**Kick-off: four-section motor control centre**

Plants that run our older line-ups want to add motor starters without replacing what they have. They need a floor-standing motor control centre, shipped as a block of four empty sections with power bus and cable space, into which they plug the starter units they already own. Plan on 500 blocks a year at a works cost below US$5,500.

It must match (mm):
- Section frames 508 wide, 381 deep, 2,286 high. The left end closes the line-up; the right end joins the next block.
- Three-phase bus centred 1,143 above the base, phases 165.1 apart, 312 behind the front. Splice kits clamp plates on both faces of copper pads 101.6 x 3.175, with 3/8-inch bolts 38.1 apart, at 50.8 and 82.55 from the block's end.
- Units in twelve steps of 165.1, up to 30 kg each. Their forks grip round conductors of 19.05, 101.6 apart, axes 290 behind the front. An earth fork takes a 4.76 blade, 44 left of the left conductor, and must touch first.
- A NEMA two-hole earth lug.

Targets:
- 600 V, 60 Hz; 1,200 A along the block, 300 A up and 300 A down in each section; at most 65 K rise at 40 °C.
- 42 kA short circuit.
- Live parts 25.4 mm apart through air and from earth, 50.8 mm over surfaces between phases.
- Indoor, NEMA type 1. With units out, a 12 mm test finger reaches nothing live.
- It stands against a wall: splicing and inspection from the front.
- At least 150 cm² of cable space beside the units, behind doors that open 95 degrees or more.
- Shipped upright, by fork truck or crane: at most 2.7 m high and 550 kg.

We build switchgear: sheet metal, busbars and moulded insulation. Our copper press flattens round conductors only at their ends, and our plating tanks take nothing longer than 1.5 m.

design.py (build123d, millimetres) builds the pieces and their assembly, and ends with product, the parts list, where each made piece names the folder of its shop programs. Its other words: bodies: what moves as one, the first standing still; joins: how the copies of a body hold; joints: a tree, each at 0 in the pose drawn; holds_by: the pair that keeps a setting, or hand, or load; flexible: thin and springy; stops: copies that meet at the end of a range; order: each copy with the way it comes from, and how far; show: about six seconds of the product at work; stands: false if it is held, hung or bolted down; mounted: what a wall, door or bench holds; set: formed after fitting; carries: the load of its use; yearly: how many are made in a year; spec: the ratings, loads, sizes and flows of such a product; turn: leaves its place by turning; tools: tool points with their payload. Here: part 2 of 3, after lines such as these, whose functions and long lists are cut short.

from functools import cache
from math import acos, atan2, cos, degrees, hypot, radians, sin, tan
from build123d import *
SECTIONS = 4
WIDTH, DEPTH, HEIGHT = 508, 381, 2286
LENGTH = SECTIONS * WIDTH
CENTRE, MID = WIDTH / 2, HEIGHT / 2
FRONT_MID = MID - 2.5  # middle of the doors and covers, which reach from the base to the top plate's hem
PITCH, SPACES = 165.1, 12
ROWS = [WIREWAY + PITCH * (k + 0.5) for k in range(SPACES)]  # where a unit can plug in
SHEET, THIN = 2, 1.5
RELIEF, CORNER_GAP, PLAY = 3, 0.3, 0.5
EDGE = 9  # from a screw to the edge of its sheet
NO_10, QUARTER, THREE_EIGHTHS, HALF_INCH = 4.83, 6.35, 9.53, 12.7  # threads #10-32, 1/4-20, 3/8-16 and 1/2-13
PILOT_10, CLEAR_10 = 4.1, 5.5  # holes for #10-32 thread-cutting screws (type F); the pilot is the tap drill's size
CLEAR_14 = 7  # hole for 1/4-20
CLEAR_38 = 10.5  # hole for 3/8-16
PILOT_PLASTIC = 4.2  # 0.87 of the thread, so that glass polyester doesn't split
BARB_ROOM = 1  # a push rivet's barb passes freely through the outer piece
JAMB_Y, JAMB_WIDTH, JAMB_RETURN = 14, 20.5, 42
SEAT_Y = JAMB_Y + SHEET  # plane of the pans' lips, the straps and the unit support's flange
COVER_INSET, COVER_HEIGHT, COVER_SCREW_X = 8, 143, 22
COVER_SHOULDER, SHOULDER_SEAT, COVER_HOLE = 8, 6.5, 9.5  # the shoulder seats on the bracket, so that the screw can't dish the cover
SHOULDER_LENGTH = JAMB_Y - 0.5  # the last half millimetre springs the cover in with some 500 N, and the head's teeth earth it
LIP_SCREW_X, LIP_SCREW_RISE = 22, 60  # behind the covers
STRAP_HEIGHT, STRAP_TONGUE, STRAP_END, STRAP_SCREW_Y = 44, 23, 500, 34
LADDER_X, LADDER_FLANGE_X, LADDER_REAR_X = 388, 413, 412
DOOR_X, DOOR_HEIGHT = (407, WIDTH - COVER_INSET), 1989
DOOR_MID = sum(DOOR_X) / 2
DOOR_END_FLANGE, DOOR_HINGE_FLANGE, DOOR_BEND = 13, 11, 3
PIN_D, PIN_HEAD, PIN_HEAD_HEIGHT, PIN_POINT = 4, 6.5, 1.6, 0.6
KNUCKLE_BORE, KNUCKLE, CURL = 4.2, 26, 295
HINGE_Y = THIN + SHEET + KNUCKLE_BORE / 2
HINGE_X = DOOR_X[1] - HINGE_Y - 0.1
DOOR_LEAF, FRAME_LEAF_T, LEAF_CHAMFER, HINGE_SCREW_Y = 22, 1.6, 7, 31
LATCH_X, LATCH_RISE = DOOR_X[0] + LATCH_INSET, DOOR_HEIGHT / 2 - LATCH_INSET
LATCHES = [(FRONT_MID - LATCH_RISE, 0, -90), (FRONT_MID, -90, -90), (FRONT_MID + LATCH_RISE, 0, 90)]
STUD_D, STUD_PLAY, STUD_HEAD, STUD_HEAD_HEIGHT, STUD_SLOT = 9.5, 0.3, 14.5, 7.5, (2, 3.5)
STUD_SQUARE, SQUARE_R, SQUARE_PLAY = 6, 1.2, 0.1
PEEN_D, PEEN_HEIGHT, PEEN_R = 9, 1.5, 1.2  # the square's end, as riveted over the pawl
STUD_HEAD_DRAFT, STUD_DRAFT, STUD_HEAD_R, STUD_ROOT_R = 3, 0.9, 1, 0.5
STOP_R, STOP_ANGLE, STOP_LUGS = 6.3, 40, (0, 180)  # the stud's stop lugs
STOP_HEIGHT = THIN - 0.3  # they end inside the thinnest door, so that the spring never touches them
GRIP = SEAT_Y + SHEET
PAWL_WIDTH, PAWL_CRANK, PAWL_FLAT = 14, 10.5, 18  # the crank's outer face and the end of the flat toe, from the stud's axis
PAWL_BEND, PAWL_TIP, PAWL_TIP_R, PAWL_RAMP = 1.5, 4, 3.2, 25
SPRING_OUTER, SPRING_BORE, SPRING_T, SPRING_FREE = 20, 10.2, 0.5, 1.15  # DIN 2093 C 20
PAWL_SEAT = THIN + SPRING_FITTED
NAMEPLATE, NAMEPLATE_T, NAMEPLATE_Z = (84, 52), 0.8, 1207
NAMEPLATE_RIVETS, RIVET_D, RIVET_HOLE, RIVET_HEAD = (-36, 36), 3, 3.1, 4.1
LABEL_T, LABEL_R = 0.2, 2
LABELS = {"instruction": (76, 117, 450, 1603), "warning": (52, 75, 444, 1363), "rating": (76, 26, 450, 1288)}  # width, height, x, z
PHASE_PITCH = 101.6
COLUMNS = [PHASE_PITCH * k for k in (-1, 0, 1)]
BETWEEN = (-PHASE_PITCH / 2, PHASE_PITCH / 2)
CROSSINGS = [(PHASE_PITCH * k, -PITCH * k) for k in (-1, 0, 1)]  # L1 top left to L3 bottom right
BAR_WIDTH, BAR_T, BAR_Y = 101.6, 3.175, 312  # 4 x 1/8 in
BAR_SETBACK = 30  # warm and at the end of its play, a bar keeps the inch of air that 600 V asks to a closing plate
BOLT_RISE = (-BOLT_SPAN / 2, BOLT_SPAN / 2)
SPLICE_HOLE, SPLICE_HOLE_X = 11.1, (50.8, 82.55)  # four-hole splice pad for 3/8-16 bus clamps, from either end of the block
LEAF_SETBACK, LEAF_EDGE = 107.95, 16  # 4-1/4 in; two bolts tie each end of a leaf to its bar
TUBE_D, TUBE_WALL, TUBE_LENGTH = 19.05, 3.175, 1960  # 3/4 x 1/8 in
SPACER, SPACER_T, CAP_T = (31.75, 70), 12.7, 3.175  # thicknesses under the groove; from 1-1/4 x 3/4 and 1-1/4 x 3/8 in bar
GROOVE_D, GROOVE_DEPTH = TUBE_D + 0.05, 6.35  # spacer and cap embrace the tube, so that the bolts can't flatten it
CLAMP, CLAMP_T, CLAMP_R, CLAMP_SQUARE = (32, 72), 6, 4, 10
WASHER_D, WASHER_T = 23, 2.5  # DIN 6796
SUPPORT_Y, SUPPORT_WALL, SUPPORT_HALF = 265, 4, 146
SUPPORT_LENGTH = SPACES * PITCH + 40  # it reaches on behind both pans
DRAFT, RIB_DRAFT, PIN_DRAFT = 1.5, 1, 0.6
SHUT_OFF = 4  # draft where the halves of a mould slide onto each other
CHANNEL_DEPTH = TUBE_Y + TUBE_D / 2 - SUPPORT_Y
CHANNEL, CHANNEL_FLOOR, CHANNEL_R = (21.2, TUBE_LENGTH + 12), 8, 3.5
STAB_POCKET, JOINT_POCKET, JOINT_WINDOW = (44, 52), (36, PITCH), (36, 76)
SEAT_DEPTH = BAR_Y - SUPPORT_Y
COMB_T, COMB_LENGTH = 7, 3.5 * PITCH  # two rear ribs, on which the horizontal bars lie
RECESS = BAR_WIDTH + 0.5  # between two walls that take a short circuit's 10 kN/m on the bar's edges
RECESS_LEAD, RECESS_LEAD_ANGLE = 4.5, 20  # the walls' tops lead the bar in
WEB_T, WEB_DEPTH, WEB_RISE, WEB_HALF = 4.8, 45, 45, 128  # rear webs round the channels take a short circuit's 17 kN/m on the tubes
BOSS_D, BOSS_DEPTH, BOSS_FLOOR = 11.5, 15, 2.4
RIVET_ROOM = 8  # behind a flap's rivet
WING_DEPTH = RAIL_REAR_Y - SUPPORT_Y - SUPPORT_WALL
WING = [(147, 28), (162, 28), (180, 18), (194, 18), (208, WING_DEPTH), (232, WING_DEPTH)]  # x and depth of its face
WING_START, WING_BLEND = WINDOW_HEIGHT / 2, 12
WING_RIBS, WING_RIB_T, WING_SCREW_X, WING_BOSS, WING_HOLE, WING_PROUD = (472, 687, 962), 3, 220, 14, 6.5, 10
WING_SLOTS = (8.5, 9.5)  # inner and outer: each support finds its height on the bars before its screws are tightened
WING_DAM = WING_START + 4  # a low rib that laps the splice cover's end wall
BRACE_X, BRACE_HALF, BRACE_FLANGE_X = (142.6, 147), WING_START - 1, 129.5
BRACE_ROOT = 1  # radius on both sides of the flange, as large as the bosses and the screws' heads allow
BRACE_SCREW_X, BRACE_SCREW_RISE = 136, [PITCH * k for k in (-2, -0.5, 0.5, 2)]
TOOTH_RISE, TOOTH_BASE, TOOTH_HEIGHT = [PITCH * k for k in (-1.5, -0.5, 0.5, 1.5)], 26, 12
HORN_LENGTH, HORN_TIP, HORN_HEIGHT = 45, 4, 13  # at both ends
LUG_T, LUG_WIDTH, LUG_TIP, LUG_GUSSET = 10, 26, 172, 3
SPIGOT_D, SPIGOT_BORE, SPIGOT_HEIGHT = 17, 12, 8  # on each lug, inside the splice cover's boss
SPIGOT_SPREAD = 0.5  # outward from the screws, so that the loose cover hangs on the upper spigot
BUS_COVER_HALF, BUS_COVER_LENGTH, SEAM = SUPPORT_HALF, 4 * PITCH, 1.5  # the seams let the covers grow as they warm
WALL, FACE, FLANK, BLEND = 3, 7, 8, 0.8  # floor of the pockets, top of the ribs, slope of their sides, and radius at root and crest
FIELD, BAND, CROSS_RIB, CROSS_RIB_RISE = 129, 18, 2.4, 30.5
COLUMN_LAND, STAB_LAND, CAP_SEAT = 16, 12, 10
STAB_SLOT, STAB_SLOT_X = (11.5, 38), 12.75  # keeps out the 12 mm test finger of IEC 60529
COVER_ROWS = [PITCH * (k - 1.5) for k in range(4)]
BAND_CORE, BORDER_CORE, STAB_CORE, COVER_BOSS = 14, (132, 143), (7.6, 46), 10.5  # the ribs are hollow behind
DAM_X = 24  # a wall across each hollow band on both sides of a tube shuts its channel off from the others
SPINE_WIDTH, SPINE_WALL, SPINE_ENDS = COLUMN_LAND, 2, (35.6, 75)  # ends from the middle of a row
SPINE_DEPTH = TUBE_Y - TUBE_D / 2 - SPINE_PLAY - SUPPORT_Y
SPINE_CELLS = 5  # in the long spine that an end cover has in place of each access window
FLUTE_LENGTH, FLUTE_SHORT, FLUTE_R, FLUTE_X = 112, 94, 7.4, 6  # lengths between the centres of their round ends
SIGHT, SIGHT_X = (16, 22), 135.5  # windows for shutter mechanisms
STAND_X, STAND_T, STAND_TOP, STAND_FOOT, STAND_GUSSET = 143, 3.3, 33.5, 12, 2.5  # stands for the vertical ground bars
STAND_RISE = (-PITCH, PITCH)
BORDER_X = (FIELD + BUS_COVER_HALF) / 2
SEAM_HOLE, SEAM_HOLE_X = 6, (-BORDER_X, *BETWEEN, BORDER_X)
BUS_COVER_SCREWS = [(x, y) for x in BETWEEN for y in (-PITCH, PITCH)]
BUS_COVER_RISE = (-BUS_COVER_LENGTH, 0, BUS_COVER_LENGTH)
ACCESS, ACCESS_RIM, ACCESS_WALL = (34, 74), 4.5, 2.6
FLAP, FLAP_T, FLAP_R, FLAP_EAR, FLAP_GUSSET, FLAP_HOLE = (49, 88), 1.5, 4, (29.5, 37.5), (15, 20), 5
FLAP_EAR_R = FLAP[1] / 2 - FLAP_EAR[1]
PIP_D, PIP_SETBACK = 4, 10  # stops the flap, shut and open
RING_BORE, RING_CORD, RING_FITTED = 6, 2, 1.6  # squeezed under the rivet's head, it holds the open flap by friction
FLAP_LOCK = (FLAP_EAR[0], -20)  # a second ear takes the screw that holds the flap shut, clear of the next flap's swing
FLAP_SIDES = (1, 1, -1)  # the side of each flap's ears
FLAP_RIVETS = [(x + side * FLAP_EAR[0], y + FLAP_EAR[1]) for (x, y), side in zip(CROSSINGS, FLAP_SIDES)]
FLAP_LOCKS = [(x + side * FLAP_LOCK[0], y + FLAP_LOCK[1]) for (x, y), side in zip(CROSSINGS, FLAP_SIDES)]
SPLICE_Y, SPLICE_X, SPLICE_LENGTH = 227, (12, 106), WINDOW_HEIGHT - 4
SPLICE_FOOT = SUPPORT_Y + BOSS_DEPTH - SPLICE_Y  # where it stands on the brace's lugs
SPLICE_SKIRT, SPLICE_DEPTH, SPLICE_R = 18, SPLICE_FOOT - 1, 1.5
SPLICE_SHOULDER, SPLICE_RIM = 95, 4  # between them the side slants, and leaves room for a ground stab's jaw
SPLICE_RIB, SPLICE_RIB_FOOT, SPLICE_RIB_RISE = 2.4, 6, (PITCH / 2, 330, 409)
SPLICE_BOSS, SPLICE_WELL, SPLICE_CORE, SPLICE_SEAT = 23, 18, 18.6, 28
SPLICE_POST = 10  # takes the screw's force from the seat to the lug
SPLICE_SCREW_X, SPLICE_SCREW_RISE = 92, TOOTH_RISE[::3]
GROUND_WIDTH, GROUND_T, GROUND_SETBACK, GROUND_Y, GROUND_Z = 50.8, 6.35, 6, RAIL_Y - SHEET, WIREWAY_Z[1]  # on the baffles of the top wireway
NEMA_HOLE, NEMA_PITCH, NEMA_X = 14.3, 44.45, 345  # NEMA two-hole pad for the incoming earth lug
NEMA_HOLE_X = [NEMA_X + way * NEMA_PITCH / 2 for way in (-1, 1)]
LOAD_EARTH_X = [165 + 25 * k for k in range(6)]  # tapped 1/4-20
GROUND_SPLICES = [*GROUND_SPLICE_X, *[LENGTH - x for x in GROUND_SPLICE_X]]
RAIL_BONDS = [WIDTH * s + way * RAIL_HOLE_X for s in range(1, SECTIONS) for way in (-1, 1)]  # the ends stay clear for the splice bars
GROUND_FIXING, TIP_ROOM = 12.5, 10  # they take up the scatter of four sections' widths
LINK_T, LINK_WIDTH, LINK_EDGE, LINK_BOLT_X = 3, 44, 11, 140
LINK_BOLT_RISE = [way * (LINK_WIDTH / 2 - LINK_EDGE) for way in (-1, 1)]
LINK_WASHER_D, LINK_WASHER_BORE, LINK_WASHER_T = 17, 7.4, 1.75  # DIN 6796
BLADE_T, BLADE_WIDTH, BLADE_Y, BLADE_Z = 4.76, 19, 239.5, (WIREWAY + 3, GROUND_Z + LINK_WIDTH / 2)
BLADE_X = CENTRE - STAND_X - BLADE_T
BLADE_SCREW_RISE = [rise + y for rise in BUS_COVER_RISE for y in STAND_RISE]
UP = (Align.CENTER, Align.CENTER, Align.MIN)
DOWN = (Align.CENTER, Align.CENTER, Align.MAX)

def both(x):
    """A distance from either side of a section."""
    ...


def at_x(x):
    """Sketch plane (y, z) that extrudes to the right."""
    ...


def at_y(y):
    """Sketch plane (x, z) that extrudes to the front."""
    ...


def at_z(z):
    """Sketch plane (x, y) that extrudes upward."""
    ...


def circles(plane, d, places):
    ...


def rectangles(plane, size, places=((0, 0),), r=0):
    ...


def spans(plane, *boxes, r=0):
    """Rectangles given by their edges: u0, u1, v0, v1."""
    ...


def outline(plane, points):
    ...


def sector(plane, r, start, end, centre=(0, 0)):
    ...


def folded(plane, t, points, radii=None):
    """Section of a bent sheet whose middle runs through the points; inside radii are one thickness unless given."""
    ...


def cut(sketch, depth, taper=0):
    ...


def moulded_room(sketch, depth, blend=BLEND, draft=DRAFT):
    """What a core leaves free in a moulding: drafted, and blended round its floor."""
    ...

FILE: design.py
def make_sealing_strap():
    """Ties the unit support to the right cover bracket; the door's end latches catch behind it. x = 0 lies on the support."""
    t, m = SHEET, SHEET / 2
    x0 = LADDER_X + t
    step = LADDER_FLANGE_X + PLAY - x0
    with BuildPart() as strap:
        extrude(folded(at_z(0), t, [(m, STRAP_SCREW_Y - SEAT_Y + EDGE), (m, m), (step, m)]), amount=STRAP_TONGUE / 2, both=True)
        extrude(spans(at_y(t), (step, STRAP_END - x0, -STRAP_HEIGHT / 2, STRAP_HEIGHT / 2)), amount=t)
        cut(circles(at_x(0), PILOT_10, [(STRAP_SCREW_Y - SEAT_Y, 0)]), t)
        cut(circles(at_y(t), PILOT_10, [(WIDTH - LIP_SCREW_X - x0, 0)]), t)
    return strap.part


def tray(width, height, left, right, ends, r=THIN):
    """A panel with its face on z = 0 and four flanges behind it, which meet at the corners."""
    t, m = THIN, THIN / 2
    x, y, relief = width / 2 - m, height / 2 - m, t + r + CORNER_GAP
    with BuildPart() as panel:
        extrude(folded(at_y(0), t, [(-x, -left), (-x, -m), (x, -m), (x, -right)], [r, r]), amount=height / 2 - relief, both=True)
        extrude(folded(at_x(0), t, [(-y, -ends), (-y, -m), (y, -m), (y, -ends)], [r, r]), amount=width / 2 - relief, both=True)
        # past the bend reliefs the side flanges lap the ends of the others
        extrude(spans(at_y(0), (-x - m, -x + m, -left, -relief), (x - m, x + m, -right, -relief)), amount=height / 2, both=True)
        extrude(spans(at_x(0), (-y - m, -y + m, -ends, -relief), (y - m, y + m, -ends, -relief)), amount=x - m - CORNER_GAP, both=True)
    return panel.part


def make_wireway_cover():
    with BuildPart() as cover:
        add(tray(WIDTH - 2 * COVER_INSET, COVER_HEIGHT, JAMB_Y, JAMB_Y, JAMB_Y))
        cut(circles(at_z(0), COVER_HOLE, [(x - CENTRE, 0) for x in both(COVER_SCREW_X)]), -THIN)
    return cover.part


# ======== Door, hinges and latches

def make_wireway_door():
    with BuildPart() as door:
        add(tray(DOOR_X[1] - DOOR_X[0], DOOR_HEIGHT, SEAT_Y, DOOR_HINGE_FLANGE, DOOR_END_FLANGE, DOOR_BEND))
        for z, released, turn in LATCHES:  # each hole has two notches that limit its stud to a quarter turn
            centre = (LATCH_X - DOOR_MID, z - FRONT_MID)
            start, end = sorted((released, released + turn))
            cut(circles(at_z(0), STUD_D + STUD_PLAY, [centre]), -THIN)
            for lug in STOP_LUGS:
                cut(sector(at_z(0), STOP_R + STUD_PLAY, lug + start - STOP_ANGLE / 2, lug + end + STOP_ANGLE / 2, centre), -THIN)
        cut(circles(at_z(0), RIVET_HOLE, [(x, NAMEPLATE_Z - FRONT_MID) for x in NAMEPLATE_RIVETS]), -THIN)
    return door.part


def knuckle(t):
    with BuildPart() as curl:
        extrude(sector(at_z(0), KNUCKLE_BORE / 2 + t, -90, CURL - 90), amount=KNUCKLE)
        Cylinder(KNUCKLE_BORE / 2, KNUCKLE, align=UP, mode=Mode.SUBTRACT)
    return curl.part


def make_door_leaf():
    with BuildPart() as leaf:
        add(knuckle(SHEET))
        extrude(spans(at_z(0), (-DOOR_LEAF, 0, -KNUCKLE_BORE / 2 - SHEET, -KNUCKLE_BORE / 2)), amount=KNUCKLE)
    return leaf.part


def make_frame_leaf():
    t = FRAME_LEAF_T
    x, y = WIDTH - JAMB_WIDTH - t / 2 - HINGE_X, -(KNUCKLE_BORE + t) / 2
    with BuildPart() as leaf:
        add(knuckle(t))
        extrude(folded(at_z(0), t, [(0, y), (x, y), (x, JAMB_RETURN - SHEET - HINGE_Y)]), amount=KNUCKLE)
        chamfer(leaf.edges().filter_by(Axis.X).group_by(Axis.Y)[-1], LEAF_CHAMFER)
        cut(circles(at_x(x - t / 2), CLEAR_10, [(HINGE_SCREW_Y - HINGE_Y, KNUCKLE / 2)]), t)
    return leaf.part


def make_hinge_pin():
    with BuildPart() as pin:
        Cylinder(PIN_D / 2, 2 * KNUCKLE, align=DOWN)
        chamfer(pin.edges().sort_by(Axis.Z)[0], PIN_POINT)
        Cylinder(PIN_HEAD / 2, PIN_HEAD_HEIGHT, align=UP)
    return pin.part


def stud_square(z, play=0):
    return rectangles(at_z(z), [STUD_SQUARE + play] * 2, r=SQUARE_R)


def stud_body():
    """Slotted head, stop lugs, the shank whose shoulder sets the spring's height, and the square that turns the pawl."""
    width, depth = STUD_SLOT
    with BuildPart() as stud:
        extrude(circles(at_z(0), STUD_HEAD, [(0, 0)]), amount=STUD_HEAD_HEIGHT, taper=STUD_HEAD_DRAFT)
        fillet(stud.edges().sort_by(Axis.Z)[-1], STUD_HEAD_R)
        with BuildSketch(at_x(0)) as slot:
            with Locations((0, STUD_HEAD_HEIGHT - depth / 2)):
                Trapezoid(width, depth, 90 - STUD_HEAD_DRAFT, rotation=180)
            fillet(slot.vertices().group_by(Axis.Y)[0], STUD_ROOT_R)
        extrude(amount=STUD_HEAD, both=True, mode=Mode.SUBTRACT)
        Torus(STUD_D / 2 + STUD_ROOT_R, STUD_ROOT_R, mode=Mode.SUBTRACT)  # sinks the shank's root radius into the head
        extrude(circles(at_z(0), STUD_D, [(0, 0)]), amount=-PAWL_SEAT, taper=STUD_DRAFT)
        for lug in STOP_LUGS:
            extrude(sector(at_z(STUD_ROOT_R), STOP_R, lug - STOP_ANGLE / 2, lug + STOP_ANGLE / 2), amount=-STOP_HEIGHT - STUD_ROOT_R)
        extrude(stud_square(-PAWL_SEAT), amount=-SHEET)
    return stud.part


def make_latch_stud():
    with BuildPart() as stud:
        add(stud_body())
        extrude(circles(at_z(-PAWL_SEAT - SHEET), PEEN_D, [(0, 0)]), amount=-PEEN_HEIGHT)
        fillet(stud.edges().sort_by(Axis.Z)[0], PEEN_R)
    return stud.part


def make_latch_pawl():
    """Cranked from its hub at z = 0 to the toe that catches behind the frame; the toe's tip is bent back as a ramp, which draws the door in."""
    t, m = SHEET, SHEET / 2
    toe = PAWL_SEAT - GRIP - m
    tip = (PAWL_FLAT + PAWL_TIP * cos(radians(PAWL_RAMP)), toe - PAWL_TIP * sin(radians(PAWL_RAMP)))
    crank = [(0, -m), (PAWL_CRANK - m, -m), (PAWL_CRANK - m, toe), (PAWL_FLAT, toe), tip]
    with BuildPart() as pawl:
        extrude(folded(at_y(0), t, crank, [PAWL_BEND] * 3), amount=PAWL_WIDTH / 2, both=True)
        fillet(pawl.faces().sort_by(Axis.X)[-1].edges().sort_by(SortBy.LENGTH)[:2], PAWL_TIP_R)
        extrude(sector(at_z(0), PAWL_WIDTH / 2, 90, 270), amount=-t)
        cut(stud_square(0, SQUARE_PLAY), -t)
    return pawl.part


def make_nameplate():
    with BuildPart() as plate:
        extrude(rectangles(at_z(0), NAMEPLATE, r=LABEL_R), amount=NAMEPLATE_T)
        with Locations(*[(x, 0, NAMEPLATE_T) for x in NAMEPLATE_RIVETS]):
            CounterSinkHole(RIVET_HOLE / 2, RIVET_HEAD / 2, counter_sink_angle=90)
    return plate.part


def label(kind):
    with BuildPart() as film:
        extrude(rectangles(at_z(0), LABELS[kind][:2], r=LABEL_R), amount=LABEL_T)
    return film.part


def make_instruction_label():
    return label("instruction")


def make_warning_label():
    return label("warning")


def make_rating_label():
    return label("rating")


# ======== Insulation: drawn face up, y along the height of the section

WING_HOLES = [(side * WING_SCREW_X, way * y) for side in (-1, 1) for way in (-1, 1) for y in WING_RIBS]
WING_SCREWS = [(x, y) for x, y in WING_HOLES if abs(y) != WING_RIBS[1]]
WING_MIDDLE = [(x, -depth - SUPPORT_WALL / 2) for x, depth in WING]
COVER_BOSSES = [(x, rise + y) for rise in BUS_COVER_RISE for x, y in BUS_COVER_SCREWS]
BRACE_SCREWS = [(side * BRACE_SCREW_X, y) for side in (-1, 1) for y in BRACE_SCREW_RISE]


def support_wing():
    """The upper right of the support's four fluted wings, with its side wall, ribs and screw bosses."""
    w, end, length = SUPPORT_WALL, SUPPORT_LENGTH / 2, SUPPORT_LENGTH / 2 - WING_START
    (root, depth), edge = WING[0], WING[-1][0]
    screws = [(WING_SCREW_X, y) for y in WING_RIBS]
    with BuildPart() as wing:
        ribs = [(SUPPORT_HALF - w / 2, WING_SCREW_X, y - WING_RIB_T / 2, y + WING_RIB_T / 2) for y in WING_RIBS]
        extrude(spans(at_z(0), *ribs), amount=-depth - w, taper=-RIB_DRAFT)
        extrude(circles(at_z(WING_PROUD), WING_BOSS, screws), amount=-WING_PROUD - depth, taper=-DRAFT)
        dam = (SUPPORT_HALF - w / 2, WING_SCREW_X, WING_DAM - WING_RIB_T / 2, WING_DAM + WING_RIB_T / 2)
        extrude(spans(at_z(-WING_DEPTH), dam), amount=WING_DEPTH - depth - w, taper=-RIB_DRAFT)
        cut(outline(at_y(end), [(0, WING_MIDDLE[0][1]), *WING_MIDDLE[1:], (edge, -SEAT_DEPTH), (0, -SEAT_DEPTH)]), length)
        extrude(folded(at_y(end), w, [(root - w / 2, WING_MIDDLE[0][1]), *WING_MIDDLE[1:]], [WING_BLEND] * 4), amount=length, dir=(0, -1, 0))
        wall = [(SUPPORT_HALF, 0), (root, -depth), (root, -depth - w), (root - w, -depth - w), (SUPPORT_HALF - w, 0)]
        extrude(outline(at_y(end), wall), amount=length, dir=(0, -1, 0))
        with BuildSketch(at_z(WING_PROUD)):
            with Locations(screws[1]):
                Circle(WING_HOLE / 2)
            for screw, slot in zip(screws[::2], WING_SLOTS):
                with Locations(screw):
                    SlotOverall(slot, WING_HOLE, rotation=90)
        extrude(amount=-WING_PROUD - WING_DEPTH - w, taper=PIN_DRAFT, mode=Mode.SUBTRACT)
    return wing.part


def channel_plan(column, wall=0):
    """A tube's channel, widened at every stab row and at its crossing: its room, or with a wall its outside."""
    x, crossing = CROSSINGS[column]
    with BuildSketch() as plan:
        for (width, length), ys in ((CHANNEL, [0]), (STAB_POCKET, [z - MID for z in ROWS]), (JOINT_POCKET, [crossing])):
            with Locations(*[(x, y) for y in ys]):
                Rectangle(width + 2 * wall, length + 2 * wall)
    return plan.sketch


def support_webs():
    """A pair at each unit step, where the tubes bear: across the backs of all three channels, and on to the wings."""
    rises = [PITCH * k + way * WEB_RISE for k in range(-SPACES // 2, SPACES // 2 + 1) for way in (-1, 1)][1:-1]
    rises = [y for y in rises if abs(y) > TOOTH_RISE[-1]]  # at the bars, the walls of their recesses take the webs' place
    halves = [SUPPORT_HALF - SUPPORT_WALL / 4 if abs(y) > WING_START else WEB_HALF for y in rises]
    return spans(at_z(0), *[(-half, half, y - WEB_T / 2, y + WEB_T / 2) for y, half in zip(rises, halves)])


def bar_recesses():
    """Each bar lies on two combs, with a wall along both its edges; the combs' teeth and a buttress behind each tube back the walls."""
    depth, bars = SEAT_DEPTH + TOOTH_HEIGHT, [(0, y) for _, y in CROSSINGS]
    rise = (RECESS + COMB_T) / 2 - SEAT_DEPTH * tan(radians(PIN_DRAFT))
    with BuildPart() as ribs:
        with BuildSketch():
            with Locations(*[(0, y + way * rise) for _, y in bars for way in (-1, 1)]):
                Rectangle(2 * WEB_HALF, COMB_T)
            with Locations(*[(x, y) for x in (*BETWEEN, *COLUMNS) for y in TOOTH_RISE]):
                Rectangle(COMB_T, PITCH - 2 * rise)
        extrude(amount=-depth, taper=PIN_DRAFT)
        extrude(rectangles(at_z(0), (COMB_T, COMB_LENGTH), [(x, 0) for x in BETWEEN]), amount=-SEAT_DEPTH, taper=PIN_DRAFT)
        cut(rectangles(at_z(RECESS_LEAD - depth), (WIDTH, RECESS), bars), -RECESS_LEAD, -RECESS_LEAD_ANGLE)
    return ribs.part


def make_bus_support():
    """One moulding: a webbed face with a channel for each tube, a recess for each horizontal bar, and four wings."""
    w, floor, columns = SUPPORT_WALL, CHANNEL_DEPTH + CHANNEL_FLOOR, range(len(COLUMNS))
    with BuildPart() as support:
        extrude(rectangles(at_z(0), (2 * BRACE_X[0], SUPPORT_LENGTH)), amount=-w, taper=DRAFT)
        add(bar_recesses())
        extrude(support_webs(), amount=-WEB_DEPTH, taper=PIN_DRAFT)
        # bosses: the bus covers are screwed on from the front, the braces from the rear
        extrude(circles(at_z(0), BOSS_D, COVER_BOSSES + BRACE_SCREWS), amount=-BOSS_DEPTH, taper=RIB_DRAFT)
        cut(circles(at_z(0), PILOT_PLASTIC, COVER_BOSSES), BOSS_FLOOR - BOSS_DEPTH)
        cut(circles(at_z(-BOSS_DEPTH), PILOT_PLASTIC, BRACE_SCREWS), BOSS_DEPTH - BOSS_FLOOR)
        cut(circles(at_z(0), RIVET_ROOM, FLAP_RIVETS), -w)
        upper = support_wing()
        right_wings = [upper, upper.mirror(Plane.XZ)]
        add([*right_wings, *[wing.mirror(Plane.YZ) for wing in right_wings]])
        # the channels, each open to the rear at its crossing, where the spacer passes
        extrude([channel_plan(column, w).face() for column in columns], amount=-floor, taper=DRAFT)
        with BuildPart(mode=Mode.SUBTRACT):
            extrude(rectangles(at_z(0), JOINT_WINDOW, CROSSINGS), amount=-floor, taper=DRAFT)
            add([moulded_room(channel_plan(column), -CHANNEL_DEPTH, CHANNEL_R) for column in columns])
    return support.part


def lug_gussets():
    root, top = sum(BRACE_X) / 2, -BOSS_DEPTH - LUG_T
    places = [((root + LUG_TIP) / 2, y + way * (LUG_WIDTH / 2 - LUG_GUSSET)) for y in SPLICE_SCREW_RISE for way in (-1, 1)]
    with BuildPart() as gussets:
        extrude(rectangles(at_z(top), (LUG_TIP - root, LUG_GUSSET), places), amount=-SEAT_DEPTH - top, taper=RIB_DRAFT)
        slope = outline(at_y(0), [(LUG_TIP - 1, top), (root, -SEAT_DEPTH), (root, top)])
        extrude(slope, amount=BRACE_HALF, both=True, mode=Mode.INTERSECT)
    return gussets.part


def make_bus_brace():
    """The horizontal bars lie on its rear edge, between teeth that lengthen the creepage; two gusseted lugs carry the splice cover."""
    (inner, outer), half = BRACE_X, BRACE_HALF
    flange, seat, tip = -BOSS_DEPTH, -SEAT_DEPTH, -SEAT_DEPTH - HORN_HEIGHT
    with BuildPart() as brace:
        web = spans(at_z(flange), (inner, outer, -half, half))
        extrude(web, amount=BOSS_DEPTH, taper=RIB_DRAFT)
        extrude(web, amount=tip - flange, taper=RIB_DRAFT)
        teeth = [point for y in TOOTH_RISE for point in ((y - TOOTH_BASE / 2, seat), (y, seat - TOOTH_HEIGHT), (y + TOOTH_BASE / 2, seat))]
        rear_edge = [(HORN_TIP - half, tip), (HORN_LENGTH - half, seat), *teeth, (half - HORN_LENGTH, seat), (half - HORN_TIP, tip)]
        cut(outline(at_x(inner), rear_edge), outer - inner)
        extrude(spans(at_z(flange), (BRACE_FLANGE_X, outer, -half, half)), amount=-SUPPORT_WALL, taper=RIB_DRAFT)
        fillet([edge for edge in brace.edges() if edge.length > half and edge.is_interior], BRACE_ROOT)
        cut(circles(at_z(flange), CLEAR_10, [(BRACE_SCREW_X, y) for y in BRACE_SCREW_RISE]), -SUPPORT_WALL)
        lugs = [(inner, LUG_TIP, y - LUG_WIDTH / 2, y + LUG_WIDTH / 2) for y in SPLICE_SCREW_RISE]
        extrude(spans(at_z(flange), *lugs), amount=-LUG_T, taper=RIB_DRAFT)
        add(lug_gussets())
        spigots = [(CENTRE - SPLICE_SCREW_X, y + way * SPIGOT_SPREAD) for y, way in zip(SPLICE_SCREW_RISE, (-1, 1))]
        extrude(circles(at_z(flange), SPIGOT_D, spigots), amount=SPIGOT_HEIGHT, taper=PIN_DRAFT)
        cut(circles(at_z(flange), SPIGOT_BORE, spigots), SPIGOT_HEIGHT, -PIN_DRAFT)
        cut(circles(at_z(flange), PILOT_PLASTIC, [(CENTRE - SPLICE_SCREW_X, y) for y in SPLICE_SCREW_RISE]), -LUG_T)
    return brace.part


COVER_STEPS = [(x, y) for x in COLUMNS for y in COVER_ROWS]
SIGHTS = [(SIGHT_X, y) for y in COVER_ROWS]


def cover_pockets():
    """The three rows of pockets in a unit step, parted by a land over each tube."""
    inner, outer = CROSS_RIB_RISE - CROSS_RIB / 2, (CROSS_RIB_RISE + CROSS_RIB / 2, (PITCH - BAND) / 2)
    boxes = []
    for land, y0, y1 in ((COLUMN_LAND, -outer[1], -outer[0]), (STAB_LAND, -inner, inner), (COLUMN_LAND, *outer)):
        edges = [-FIELD, *[x + way * land / 2 for x in COLUMNS for way in (-1, 1)], FIELD]
        boxes += [(x0, x1, y0, y1) for x0, x1 in zip(edges[::2], edges[1::2])]
    return spans(at_z(FACE), *boxes)


def flute_runs():
    """Middle and length of each pair of flutes; those above a flap's rivet end short."""
    for x, y in [(x, y) for x in BETWEEN for y in COVER_ROWS]:
        short = any(abs(x - rivet_x) < PHASE_PITCH / 4 and 0 < y - rivet_y < PITCH / 2 for rivet_x, rivet_y in FLAP_RIVETS)
        length = FLUTE_SHORT if short else FLUTE_LENGTH
        yield x, y + (FLUTE_LENGTH - length) / 2, length


def flutes(r):
    """Twin half-round flutes between the phases lengthen the creepage."""
    with BuildPart() as beads:
        for x, y, length in flute_runs():
            for axis in (x - FLUTE_X, x + FLUTE_X):
                with BuildSketch(Plane((axis, y, 0))):
                    SlotCenterToCenter(length, 2 * r, rotation=90)
                    split(bisect_by=Plane.YZ, keep=Keep.BOTTOM)
                revolve(axis=Axis((axis, y, 0), (0, 1, 0)), revolution_arc=180)
    return beads.part

@cache
def cover_cores():
    """The rooms behind the bands, borders, flutes and stab lands, which keep the wall even."""
    depth, (inner, outer) = FACE - WALL, BORDER_CORE
    edges = [-BORDER_X, *[x + side * DAM_X + way * CROSS_RIB / 2 for x in COLUMNS for side in (-1, 1) for way in (-1, 1)], BORDER_X]
    bands = spans(at_z(0), *[(*xs, PITCH * k - BAND_CORE / 2, PITCH * k + BAND_CORE / 2) for xs in zip(edges[::2], edges[1::2]) for k in range(-2, 3)])
    borders = rectangles(at_z(0), (outer - inner, BUS_COVER_LENGTH + BAND), [(way * BORDER_X, 0) for way in (-1, 1)])
    with BuildPart() as cores:
        add([*[moulded_room(plan, depth, draft=SHUT_OFF) for plan in (bands, borders)], moulded_room(rectangles(at_z(0), STAB_CORE, COVER_STEPS), depth)])
        cut(circles(at_z(0), COVER_BOSS, BUS_COVER_SCREWS), depth, -DRAFT)
        add(flutes(FLUTE_R - WALL))
    return cores.part


def ground_stand():
    """A gusseted lug at the right edge of the cover; a vertical ground bar is screwed to its outer face."""
    foot, height = STAND_X - STAND_FOOT, STAND_TOP - FACE
    root = STAND_X - STAND_T - (SUPPORT_Y - BLADE_Y - FACE - CLEAR_10) * tan(radians(PIN_DRAFT))
    with BuildPart() as stand:
        extrude(spans(at_z(FACE), (foot, BUS_COVER_HALF, -BAND / 2, BAND / 2)), amount=height, taper=PIN_DRAFT)
        cut(spans(at_z(FACE), (0, root, STAND_GUSSET - BAND / 2, BAND / 2 - STAND_GUSSET)), height, -PIN_DRAFT)
        cut(outline(at_y(BAND), [(foot, FACE + 1), (root, STAND_TOP), (foot, STAND_TOP)]), 2 * BAND)
        cut(spans(at_z(FACE), (STAND_X, BUS_COVER_HALF, -BAND, BAND)), height)
        cut(circles(at_x(foot), CLEAR_10, [(0, SUPPORT_Y - BLADE_Y)]), STAND_FOOT)
    return stand.part


def cover_step():
    """One unit step between raised bands, with three pairs of stab slots and the seats of their caps."""
    with BuildPart() as step:
        half = BUS_COVER_HALF - FACE * tan(radians(DRAFT))
        extrude(outline(at_y(0), [(-BUS_COVER_HALF, 0), (BUS_COVER_HALF, 0), (half, FACE), (-half, FACE)]), amount=PITCH / 2, both=True)
        cut(cover_pockets(), WALL - FACE, FLANK)
        fillet(step.edges(Select.LAST).filter_by(Plane.XY).sort_by(Axis.X).sort_by(Axis.Y).sort_by(Axis.Z), BLEND)
        cut(rectangles(at_z(FACE), (2 * FLUTE_X, FLUTE_SHORT), [(x, 0) for x in BETWEEN]), -WALL)  # the flutes part the cross ribs
        cut(circles(at_z(FACE), CAP_SEAT, [(x, way * CROSS_RIB_RISE) for x in COLUMNS for way in (-1, 1)]), WALL - FACE, DRAFT)
        slots = rectangles(at_z(0), STAB_SLOT, [(x + way * STAB_SLOT_X, 0) for x in COLUMNS for way in (-1, 1)])
        cut(slots, FACE, -DRAFT)
        cut(rectangles(at_z(0), SIGHT, [(SIGHT_X, 0)]), FACE, -SHUT_OFF)
    return step.part


@cache
def cover_plate():
    """Four unit steps, fluted between the phases and cored from behind."""
    ends = [way * BUS_COVER_LENGTH / 2 for way in (-1, 1)]
    seam_holes = [(x, y) for x in SEAM_HOLE_X for y in ends] + [(x, 0) for x in SEAM_HOLE_X[::3]]
    with BuildPart() as plate:
        step = cover_step()
        add([*[Pos(0, y) * step for y in COVER_ROWS], flutes(FLUTE_R)])
        with BuildPart(mode=Mode.SUBTRACT):
            add(cover_cores())
            extrude(rectangles(at_z(0), (WIDTH, SEAM), [(0, y) for y in ends]), amount=FACE, taper=-DRAFT)
            extrude(circles(at_z(0), SEAM_HOLE, seam_holes) + circles(at_z(0), CLEAR_10, BUS_COVER_SCREWS), amount=FACE)
    return plate.part


def cover_spines(inset=0, long=()):
    """Hollow spines behind the face hold the tubes down. At the places of the crossings there are none, or one long one."""
    near, far = SPINE_ENDS
    runs = [(x, y + way * (near + far) / 2, far - near) for x, y in COVER_STEPS for way in (-1, 1)]
    runs = [run for run in runs if not any(run[0] == x and abs(run[1] - y) < PITCH / 2 for x, y in CROSSINGS)]
    runs += [(x, y, PITCH - 2 * near) for x, y in long]
    return [(x - SPINE_WIDTH / 2 + inset, x + SPINE_WIDTH / 2 - inset, y - length / 2 + inset, y + length / 2 - inset) for x, y, length in runs]


def cover_lugs(long_spines=()):
    """What stands off the plate: the spines behind it, and the stands in front."""
    with BuildPart() as lugs:
        extrude(spans(at_z(FACE - WALL), *cover_spines(long=long_spines)), amount=WALL - FACE - SPINE_DEPTH, taper=DRAFT)
        with Locations(*[Location((0, y, 0), (0, 0, turn)) for y in STAND_RISE for turn in (0, 180)]):
            add(ground_stand())
    return lugs.part


def make_end_bus_cover():
    pitch = (PITCH - 2 * SPINE_ENDS[0] - SPINE_WALL) / SPINE_CELLS
    cells = [(x, y + pitch * (k - (SPINE_CELLS - 1) / 2)) for x, y in CROSSINGS for k in range(SPINE_CELLS)]
    with BuildPart() as cover:
        add([cover_plate(), cover_lugs(CROSSINGS)])
        hollows = spans(at_z(FACE), *cover_spines(SPINE_WALL)) + rectangles(at_z(FACE), (SPINE_WIDTH - 2 * SPINE_WALL, pitch - SPINE_WALL), cells)
        with BuildPart(mode=Mode.SUBTRACT):
            add(moulded_room(hollows, WALL - FACE - SPINE_DEPTH))
            extrude(circles(at_z(0), FLAP_HOLE, FLAP_RIVETS), amount=FACE)
    return cover.part


def flap_seats():
    """A rim for the window over each crossing joint, with a stop and two bosses for its flap; webs tie the stop to the rim and the rivet's boss."""
    seat = FACE + ACCESS_RIM
    pips = [(x - side * PIP_SETBACK, y + FLAP_EAR_R + PIP_D / 2) for (x, y), side in zip(FLAP_RIVETS, FLAP_SIDES)]
    with BuildPart() as seats:
        extrude(rectangles(at_z(0), [size + 2 * ACCESS_WALL for size in ACCESS], CROSSINGS), amount=seat, taper=RIB_DRAFT)
        extrude(circles(at_z(WALL), FLAP_HOLE + 2 * ACCESS_WALL, FLAP_RIVETS + FLAP_LOCKS), amount=seat - WALL, taper=DRAFT)
        extrude(circles(at_z(seat + FLAP_T), PIP_D, pips), amount=WALL - seat - FLAP_T, taper=-PIN_DRAFT)
        for pip, rivet in zip(pips, FLAP_RIVETS):
            for end in (rivet, (pip[0], rivet[1])):
                with BuildSketch(at_z(WALL)):
                    SlotCenterPoint((Vector(pip) + Vector(end)) / 2, end, ACCESS_WALL)
                extrude(amount=seat - WALL, taper=PIN_DRAFT)
    return seats.part


def make_centre_bus_cover():
    with BuildPart() as cover:
        add(cover_plate())
        cut(rectangles(at_z(FACE), (SPINE_WIDTH - 2 * SPINE_WALL, PITCH - 2 * (SPINE_ENDS[0] + SPINE_WALL)), CROSSINGS), WALL - FACE, DRAFT)
        add([cover_lugs(), flap_seats()])
        with BuildPart(mode=Mode.SUBTRACT):
            add(moulded_room(spans(at_z(FACE), *cover_spines(SPINE_WALL)), WALL - FACE - SPINE_DEPTH))
            extrude(rectangles(at_z(0), ACCESS, CROSSINGS), amount=FACE + ACCESS_RIM, taper=-RIB_DRAFT)
            extrude(circles(at_z(0), FLAP_HOLE, FLAP_RIVETS), amount=FACE + ACCESS_RIM)
            extrude(circles(at_z(WALL), NO_10, FLAP_LOCKS), amount=FACE + ACCESS_RIM - WALL)  # tapped
    return cover.part


def make_joint_cover():
    """Once its screw is out, it swings aside on its rivet, so that the joint's nuts can be checked."""
    with BuildPart() as flap:
        with BuildSketch():
            RectangleRounded(*FLAP, FLAP_R)
            x, y = FLAP_EAR
            for dx, dy in ((FLAP_GUSSET[0], 0), FLAP_GUSSET):
                SlotCenterPoint((x - dx / 2, y - dy / 2), (x, y), 2 * FLAP_EAR_R)
            SlotCenterPoint((FLAP_LOCK[0] - FLAP_GUSSET[0] / 2, FLAP_LOCK[1]), FLAP_LOCK, 2 * FLAP_EAR_R)
            with Locations(FLAP_LOCK):
                Circle(CLEAR_10 / 2, mode=Mode.SUBTRACT)
            with Locations(FLAP_EAR):
                Circle((FLAP_HOLE + BARB_ROOM) / 2, mode=Mode.SUBTRACT)
        extrude(amount=FLAP_T)
    return flap.part


SPLICE_SCREWS = [(SPLICE_SCREW_X, y) for y in SPLICE_SCREW_RISE]


def splice_shield():
    """The middle of the splice cover's wall: skirt, face and deep, slanted side."""
    m, lean = WALL / 2, tan(radians(DRAFT))
    skirt, side = SPLICE_X[0] + m, SPLICE_X[1] - m
    rim = [(side - lean * SPLICE_RIM, SPLICE_RIM - SPLICE_DEPTH), (side, -SPLICE_DEPTH)]
    return [(skirt, -SPLICE_SKIRT), (skirt + lean * SPLICE_SKIRT, -m), (SPLICE_SHOULDER - m, -m), *rim]


def screw_wells(z, width):
    """Round about each screw of the splice cover, and open to its side."""
    with BuildSketch(at_z(z)) as wells:
        with Locations(*[(x + SPLICE_BOSS / 2, y) for x, y in SPLICE_SCREWS]):
            SlotCenterToCenter(SPLICE_BOSS, width)
    return wells.sketch


@cache
def make_splice_cover():
    """A ribbed channel that lies behind the rail's flange and is screwed to a brace's lugs; its end ribs are full walls."""
    shield, half = splice_shield(), SPLICE_LENGTH / 2
    (skirt, _), (side, _) = shield[0], shield[-1]
    with BuildPart() as cover:
        ribs = rectangles(at_z(0), (2 * SPLICE_X[1], SPLICE_RIB), [(side, way * y) for y in SPLICE_RIB_RISE for way in (-1, 1)])
        extrude(ribs, amount=-SPLICE_DEPTH, taper=PIN_DRAFT)
        slope = outline(at_y(0), [(skirt, WALL - SPLICE_SKIRT), (side - SPLICE_RIB_FOOT, -SPLICE_DEPTH), (skirt, -SPLICE_DEPTH)])
        extrude(slope, amount=SPLICE_RIB_RISE[-1] - SPLICE_RIB, both=True, mode=Mode.SUBTRACT)
        # screw bosses, cored from behind; they and the ribs end inside the wall
        extrude(screw_wells(-SPLICE_FOOT, SPLICE_BOSS), amount=SPLICE_FOOT, taper=-RIB_DRAFT)
        cut(screw_wells(-SPLICE_FOOT, SPLICE_CORE), SPLICE_FOOT - SPLICE_SEAT - WALL, RIB_DRAFT)
        extrude(outline(at_y(0), [*shield, (side, -SPLICE_FOOT), (skirt + WALL / 2, -SPLICE_FOOT)]), amount=half, both=True, mode=Mode.INTERSECT)
        extrude(folded(at_y(0), WALL, shield, [SPLICE_R] * 3), amount=half, both=True)
        rib_roots = [edge for edge in cover.edges(Select.NEW) if edge.is_interior
                     and any(0.1 < abs(abs(edge.center().Y) - y) < SPLICE_RIB for y in SPLICE_RIB_RISE)]
        fillet(rib_roots, BLEND)
        cut(screw_wells(-SPLICE_SEAT, SPLICE_WELL), SPLICE_SEAT, -RIB_DRAFT)
        post = SPLICE_FOOT - SPLICE_SEAT - WALL
        extrude(circles(at_z(-SPLICE_FOOT), SPLICE_POST, SPLICE_SCREWS), amount=post, taper=-PIN_DRAFT)
        cut(circles(at_z(-SPLICE_SEAT), CLEAR_10, SPLICE_SCREWS), -WALL)
        cut(circles(at_z(-SPLICE_SEAT - WALL), CLEAR_10, SPLICE_SCREWS), -post, -PIN_DRAFT)
    return cover.part


# ======== Conductors

BAR_HALF = LENGTH / 2 - BAR_SETBACK
LEAF_HALF = LENGTH / 2 - LEAF_SETBACK
LEAF_TIES = [(way * (LEAF_HALF - LEAF_EDGE), y) for way in (-1, 1) for y in BOLT_RISE]
SPLICE_PADS = [(way * (LENGTH / 2 - x), y) for way in (-1, 1) for x in SPLICE_HOLE_X for y in BOLT_RISE]
GROUND_HOLES = {  # diameter: places along the ground bus
    GROUND_FIXING: [(x, 0) for x in RAIL_BONDS + GROUND_SPLICES],
    CLEAR_14: [(WIDTH * s + LINK_BOLT_X, y) for s in range(SECTIONS) for y in LINK_BOLT_RISE],
    QUARTER: [(WIDTH * s + x, 0) for s in range(SECTIONS) for x in LOAD_EARTH_X],
    NEMA_HOLE: [(x, 0) for x in NEMA_HOLE_X],
}


def joint_holes(column):
    return [(WIDTH * s + CENTRE + column - LENGTH / 2, y) for s in range(SECTIONS) for y in BOLT_RISE]


def bus_leaf(column, half=LEAF_HALF):
    """Runs through all four sections, with a pair of joint holes in each."""
    with BuildPart() as leaf:
        Box(2 * half, BAR_WIDTH, BAR_T, align=DOWN)
        cut(circles(at_z(0), CLEAR_38, joint_holes(column)), -BAR_T)
        cut(circles(at_z(0), CLEAR_14, LEAF_TIES), -BAR_T)
    return leaf.part


def horizontal_bus(column):
    """The front bar of a phase ends in two pads, each of which takes a splice plate on either face."""
    with BuildPart() as bar:
        add(bus_leaf(column, BAR_HALF))
        cut(circles(at_z(0), SPLICE_HOLE, SPLICE_PADS), -BAR_T)
    return bar.part


def make_outer_bus_bar():
    """L1; turned end for end it is L3."""
    return horizontal_bus(COLUMNS[0])


def make_middle_bus_bar():
    return horizontal_bus(COLUMNS[1])


def make_outer_bus_leaf():
    return bus_leaf(COLUMNS[0])


def make_middle_bus_leaf():
    return bus_leaf(COLUMNS[1])


def tube_holes(phase):
    return [(0, CROSSINGS[phase][1] + y) for y in BOLT_RISE]


def vertical_bus(phase):  # the press flattens only a tube's ends, so it stays round at its joint and lies in a grooved spacer
    """One tube through the whole unit space, cross-drilled where it meets its bar."""
    with BuildPart() as tube:
        with BuildSketch(at_y(0)):
            Circle(TUBE_D / 2)
            Circle(TUBE_D / 2 - TUBE_WALL, mode=Mode.SUBTRACT)
        extrude(amount=TUBE_LENGTH / 2, both=True)
        cut(circles(at_z(-TUBE_D), CLEAR_38, tube_holes(phase)), 2 * TUBE_D)
    return tube.part


def make_outer_bus_tube():
    """L1; turned end for end it is L3."""
    return vertical_bus(0)


def make_middle_bus_tube():
    return vertical_bus(1)


def saddle(floor):
    """A block with its flat back on z = 0 and a groove for the tube."""
    with BuildPart() as block:
        extrude(rectangles(at_z(0), SPACER), amount=floor + GROOVE_DEPTH)
        cut(circles(at_z(0), CLEAR_38, [(0, y) for y in BOLT_RISE]), floor + GROOVE_DEPTH)
        cut(circles(at_y(SPACER[1] / 2), GROOVE_D, [(0, floor + GROOVE_D / 2)]), SPACER[1])
    return block.part


def make_bus_spacer():  # soldered to its tube as a foot, which reaches through the support and lies flat on the bar
    return saddle(SPACER_T)


def make_bus_cap():  # seats the joint's washers, and bridges the tube's bolt holes
    return saddle(CAP_T)


def make_bus_clamp():  # keeps both bolts from turning, so that the joint is tightened from the front
    with BuildPart() as clamp:
        extrude(rectangles(at_z(0), CLAMP, r=CLAMP_R), amount=CLAMP_T)
        cut(rectangles(at_z(0), (CLAMP_SQUARE, CLAMP_SQUARE), [(0, y) for y in BOLT_RISE], r=PLAY), CLAMP_T)
    return clamp.part


def make_ground_bus():
    with BuildPart() as bar:
        extrude(rectangles(at_z(0), (LENGTH - 2 * GROUND_SETBACK, GROUND_WIDTH), [(LENGTH / 2, 0)]), amount=GROUND_T)
        for d, places in GROUND_HOLES.items():
            cut(circles(at_z(0), d, places), GROUND_T)
    return bar.part


def make_vertical_ground_bus():  # longer than the plating bath, and cut from tinned stock
    """Stands on edge in front of the bus cover, so that a unit is earthed before its power stabs touch."""
    with BuildPart() as bar:
        extrude(spans(at_x(0), (-BLADE_WIDTH / 2, BLADE_WIDTH / 2, BLADE_Z[0] - MID, BLADE_Z[1] - MID)), amount=BLADE_T)
        cut(circles(at_x(0), NO_10, [(0, z) for z in BLADE_SCREW_RISE]), BLADE_T)  # tapped
        cut(circles(at_x(0), CLEAR_14, [(0, GROUND_Z - MID + z) for z in LINK_BOLT_RISE]), BLADE_T)
    return bar.part


def make_ground_link():
    """x = 0 lies on the vertical ground bar, y = 0 on the back of the ground bus."""
    t, m = LINK_T, LINK_T / 2
    x, y = LINK_BOLT_X - BLADE_X - BLADE_T, BLADE_Y - GROUND_Y
    with BuildPart() as link:
        extrude(folded(at_z(0), t, [(m, y + LINK_EDGE), (m, m), (x + LINK_EDGE, m)]), amount=LINK_WIDTH / 2, both=True)
        cut(circles(at_x(0), CLEAR_14, [(y, z) for z in LINK_BOLT_RISE]), t)
        cut(circles(at_y(t), CLEAR_14, [(x, z) for z in LINK_BOLT_RISE]), t)
    return link.part


# ======== Bought fasteners

HEX_HEADS = {NO_10: (7.9, 3.8, 10.5), QUARTER: (9.5, 4.8, 13), THREE_EIGHTHS: (14.3, 8.3, 20.5)}  # across flats, height, flange
PAN_HEADS = {"Cover screw": (12.5, 4.4), "Bus cover screw": (9.4, 4), "Blade screw": (9.4, 3.4), "Flap screw": (9.4, 3.4),  # diameter, height
             "End plate screw": (11.2, 2), "Blanking screw": (13, 2.2)}
# thread, length, pitch (negative if it makes its own thread)
SCREWS = {"Sheet screw": (NO_10, 9.5, -0.794), "Wireway screw": (NO_10, 9.5, -0.794), "End plate screw": (NO_10, 6.35, -0.794),
          "Support screw": (NO_10, 31.75, -0.794), "Blade screw": (NO_10, 7.94, 0.794), "Top plate screw": (NO_10, 9.5, 0.794),
          "Frame screw": (QUARTER, 15.9, 1.27), "Blanking screw": (QUARTER, 9.5, 1.27), "Cover screw": (QUARTER, SHOULDER_LENGTH + 9.5, 1.27),
          "Bus cover screw": (NO_10, 19, -1.81), "Brace screw": (NO_10, 15.9, -1.81), "Splice cover screw": (NO_10, 38.1, -1.81),
          "Base bolt": (QUARTER, 12.7, 1.27), "Joining bolt": (QUARTER, 15.9, 1.27), "Ground bolt": (QUARTER, 19, 1.27),
          "Lift bolt": (THREE_EIGHTHS, 25.4, 1.588), "Bus bolt": (THREE_EIGHTHS, 63.5, 1.588), "Lag screw": (THREE_EIGHTHS, 63.5, -3.63),
          "Unit pan screw": (NO_10, 9.5, 0.794), "Flap screw": (NO_10, 9.5, 0.794),
          "Bond bolt": (THREE_EIGHTHS, 31.75, 1.588), "Leaf bolt": (QUARTER, 19, 1.27),
          "Lug bolt": (HALF_INCH, 31.75, 1.954)}  # the lug's bolts come with the lug
CARRIAGE_HEAD, CARRIAGE_HEAD_HEIGHT, CARRIAGE_NECK = 21.4, 5, (9.6, 9.6, 5)  # ASME B18.5, 3/8
LOCK_HEAD, LOCK_HEAD_HEIGHT, LOCK_COLLAR, LOCK_FLANGE, LOCK_FLANGE_T = 12.7, 3.7, 10, 14.6, 1.5  # 1/4 lockbolt and its collar, as swaged
NUT_HEIGHT = {NO_10: 4, QUARTER: 6, THREE_EIGHTHS: 8.3, HALF_INCH: 11}
PUSH_HEAD_HEIGHT, BARB, BARB_LENGTH, SNAP_TRAVEL = 2, 0.45, 3.5, 0.3


def shank(name):
    d, length, _ = SCREWS[name]
    with BuildPart() as body:
        Cylinder(d / 2, length, align=DOWN)
        chamfer(body.edges().sort_by(Axis.Z)[0], d / 8)
    return body.part


def hexagon(flats, height, flange=0):
    with BuildPart() as head:
        with BuildSketch():
            RegularPolygon(flats / 2, 6, major_radius=False)
        extrude(amount=height)
        Cone(0.48 * flats + 1.73 * height, 0.48 * flats, height, align=UP, mode=Mode.INTERSECT)
        if flange:
            Cylinder(flange / 2, height / 5, align=UP)
    return head.part


def hex_screw(name):
    with BuildPart() as screw:
        add([shank(name), hexagon(*HEX_HEADS[SCREWS[name][0]])])
    return screw.part


def pan_screw(name, washer=0):
    d, (head, height) = SCREWS[name][0], PAN_HEADS[name]
    with BuildPart() as screw:
        Cylinder(head / 2, height, align=UP)
        fillet(screw.edges().sort_by(Axis.Z)[-1], 0.6 * height)
        if washer:
            Cylinder(washer / 2, 1, align=UP)
        add(shank(name))
        for size in ((d, d / 5), (d / 5, d)):
            cut(rectangles(at_z(height), size), -0.6 * height)
    return screw.part


def lockbolt(name):
    """Round-headed pin, drawn with its pull stem broken off."""
    with BuildPart() as pin:
        Cylinder(LOCK_HEAD / 2, LOCK_HEAD_HEIGHT, align=UP)
        fillet(pin.edges().sort_by(Axis.Z)[-1], 0.6 * LOCK_HEAD_HEIGHT)
        add(shank(name))
    return pin.part


def nut(d, flats, flange=0):
    with BuildPart() as body:
        add(hexagon(flats, NUT_HEIGHT[d], flange))
        Cylinder(d / 2, NUT_HEIGHT[d], align=UP, mode=Mode.SUBTRACT)
    return body.part


def flat_washer(d, bore, t):
    with BuildPart() as washer:
        Cylinder(d / 2, t, align=UP)
        Cylinder(bore / 2, t, align=UP, mode=Mode.SUBTRACT)
    return washer.part


def push_rivet(hole, grip, head, shoulder=0):
    """Nylon, with a split stem whose barb springs out behind the stack."""
    r, tip = hole / 2 - 0.05, -grip - BARB_LENGTH
    with BuildPart() as rivet:
        Cylinder(head / 2, PUSH_HEAD_HEIGHT, align=UP)
        fillet(rivet.edges().sort_by(Axis.Z)[-1], 0.8 * PUSH_HEAD_HEIGHT)
        stem = [(0, 0), (r, 0), (r, -grip), (r + BARB, -grip), (r - 2 * BARB, tip), (0, tip)]
        revolve(outline(Plane.XZ, stem), Axis.Z)
        if shoulder:
            Cylinder(r + BARB, shoulder, align=DOWN)
        cut(rectangles(at_z(-shoulder - PLAY), (2 * hole, hole / 3)), tip)
    return rivet.part


def make_sheet_screw():
    return hex_screw("Sheet screw")


def make_top_plate_screw():
    return hex_screw("Top plate screw")


def make_unit_pan_screw():
    return hex_screw("Unit pan screw")


def make_end_plate_screw():
    return pan_screw("End plate screw")


def make_blanking_screw():
    return pan_screw("Blanking screw")


def make_wireway_screw():
    return hex_screw("Wireway screw")


def make_brace_screw():
    return hex_screw("Brace screw")


def make_base_bolt():
    return hex_screw("Base bolt")


def make_frame_screw():
    return hex_screw("Frame screw")


def make_support_screw():
    return hex_screw("Support screw")


def make_splice_cover_screw():
    return hex_screw("Splice cover screw")


def make_joining_bolt():
    return hex_screw("Joining bolt")


def make_ground_bolt():
    return lockbolt("Ground bolt")


def make_leaf_bolt():
    return lockbolt("Leaf bolt")


def make_bond_bolt():
    return hex_screw("Bond bolt")


def make_lift_bolt():
    return hex_screw("Lift bolt")


def make_lag_screw():
    return hex_screw("Lag screw")


def make_cover_screw():
    with BuildPart() as screw:
        add(pan_screw("Cover screw"))
        Cylinder(COVER_SHOULDER / 2, SHOULDER_LENGTH, align=DOWN)
    return screw.part


def make_bus_cover_screw():
    return pan_screw("Bus cover screw", washer=14)


def make_blade_screw():
    return pan_screw("Blade screw")


def make_flap_screw():
    return pan_screw("Flap screw")


def make_bus_bolt():
    with BuildPart() as bolt:
        Cylinder(CARRIAGE_HEAD / 2, CARRIAGE_HEAD_HEIGHT, align=UP)
        fillet(bolt.edges().sort_by(Axis.Z)[-1], 0.9 * CARRIAGE_HEAD_HEIGHT)
        Box(*CARRIAGE_NECK, align=DOWN)
        add(shank("Bus bolt"))
    return bolt.part


def make_bus_nut():
    return nut(THREE_EIGHTHS, flats=14.3)


def make_weld_nut():
    return nut(THREE_EIGHTHS, flats=17.5)


def make_lug_nut():
    return nut(HALF_INCH, flats=22.2)


def make_frame_nut():
    return nut(QUARTER, flats=12.7)


def make_back_plate_nut():
    return nut(NO_10, flats=11.1)


def make_flange_nut():
    return nut(QUARTER, flats=11.1, flange=14.6)


def make_lock_collar():
    with BuildPart() as collar:
        add([flat_washer(LOCK_COLLAR, QUARTER, NUT_HEIGHT[QUARTER]), flat_washer(LOCK_FLANGE, QUARTER, LOCK_FLANGE_T)])
    return collar.part


def make_conical_washer():  # drawn pressed flat, as fitted
    return flat_washer(WASHER_D, CLEAR_38, WASHER_T)


def make_link_washer():  # conical; drawn pressed flat, as fitted
    return flat_washer(LINK_WASHER_D, LINK_WASHER_BORE, LINK_WASHER_T)


def make_latch_spring():  # a disc spring, drawn unloaded; its rim stands on the door, and the pawl's hub presses it down
    rim, bore = SPRING_OUTER / 2, SPRING_BORE / 2
    with BuildPart() as spring:
        revolve(outline(Plane.XZ, [(rim, 0), (rim, SPRING_T), (bore, SPRING_FREE), (bore, SPRING_FREE - SPRING_T)]), Axis.Z)
    return spring.part


def make_flap_rivet():
    return push_rivet(FLAP_HOLE, RING_FITTED + FLAP_T + FACE + ACCESS_RIM, head=11, shoulder=RING_FITTED + FLAP_T - SNAP_TRAVEL)


def make_flap_ring():
    with BuildPart() as ring:
        Torus((RING_BORE + RING_CORD) / 2, RING_CORD / 2)
    return ring.part
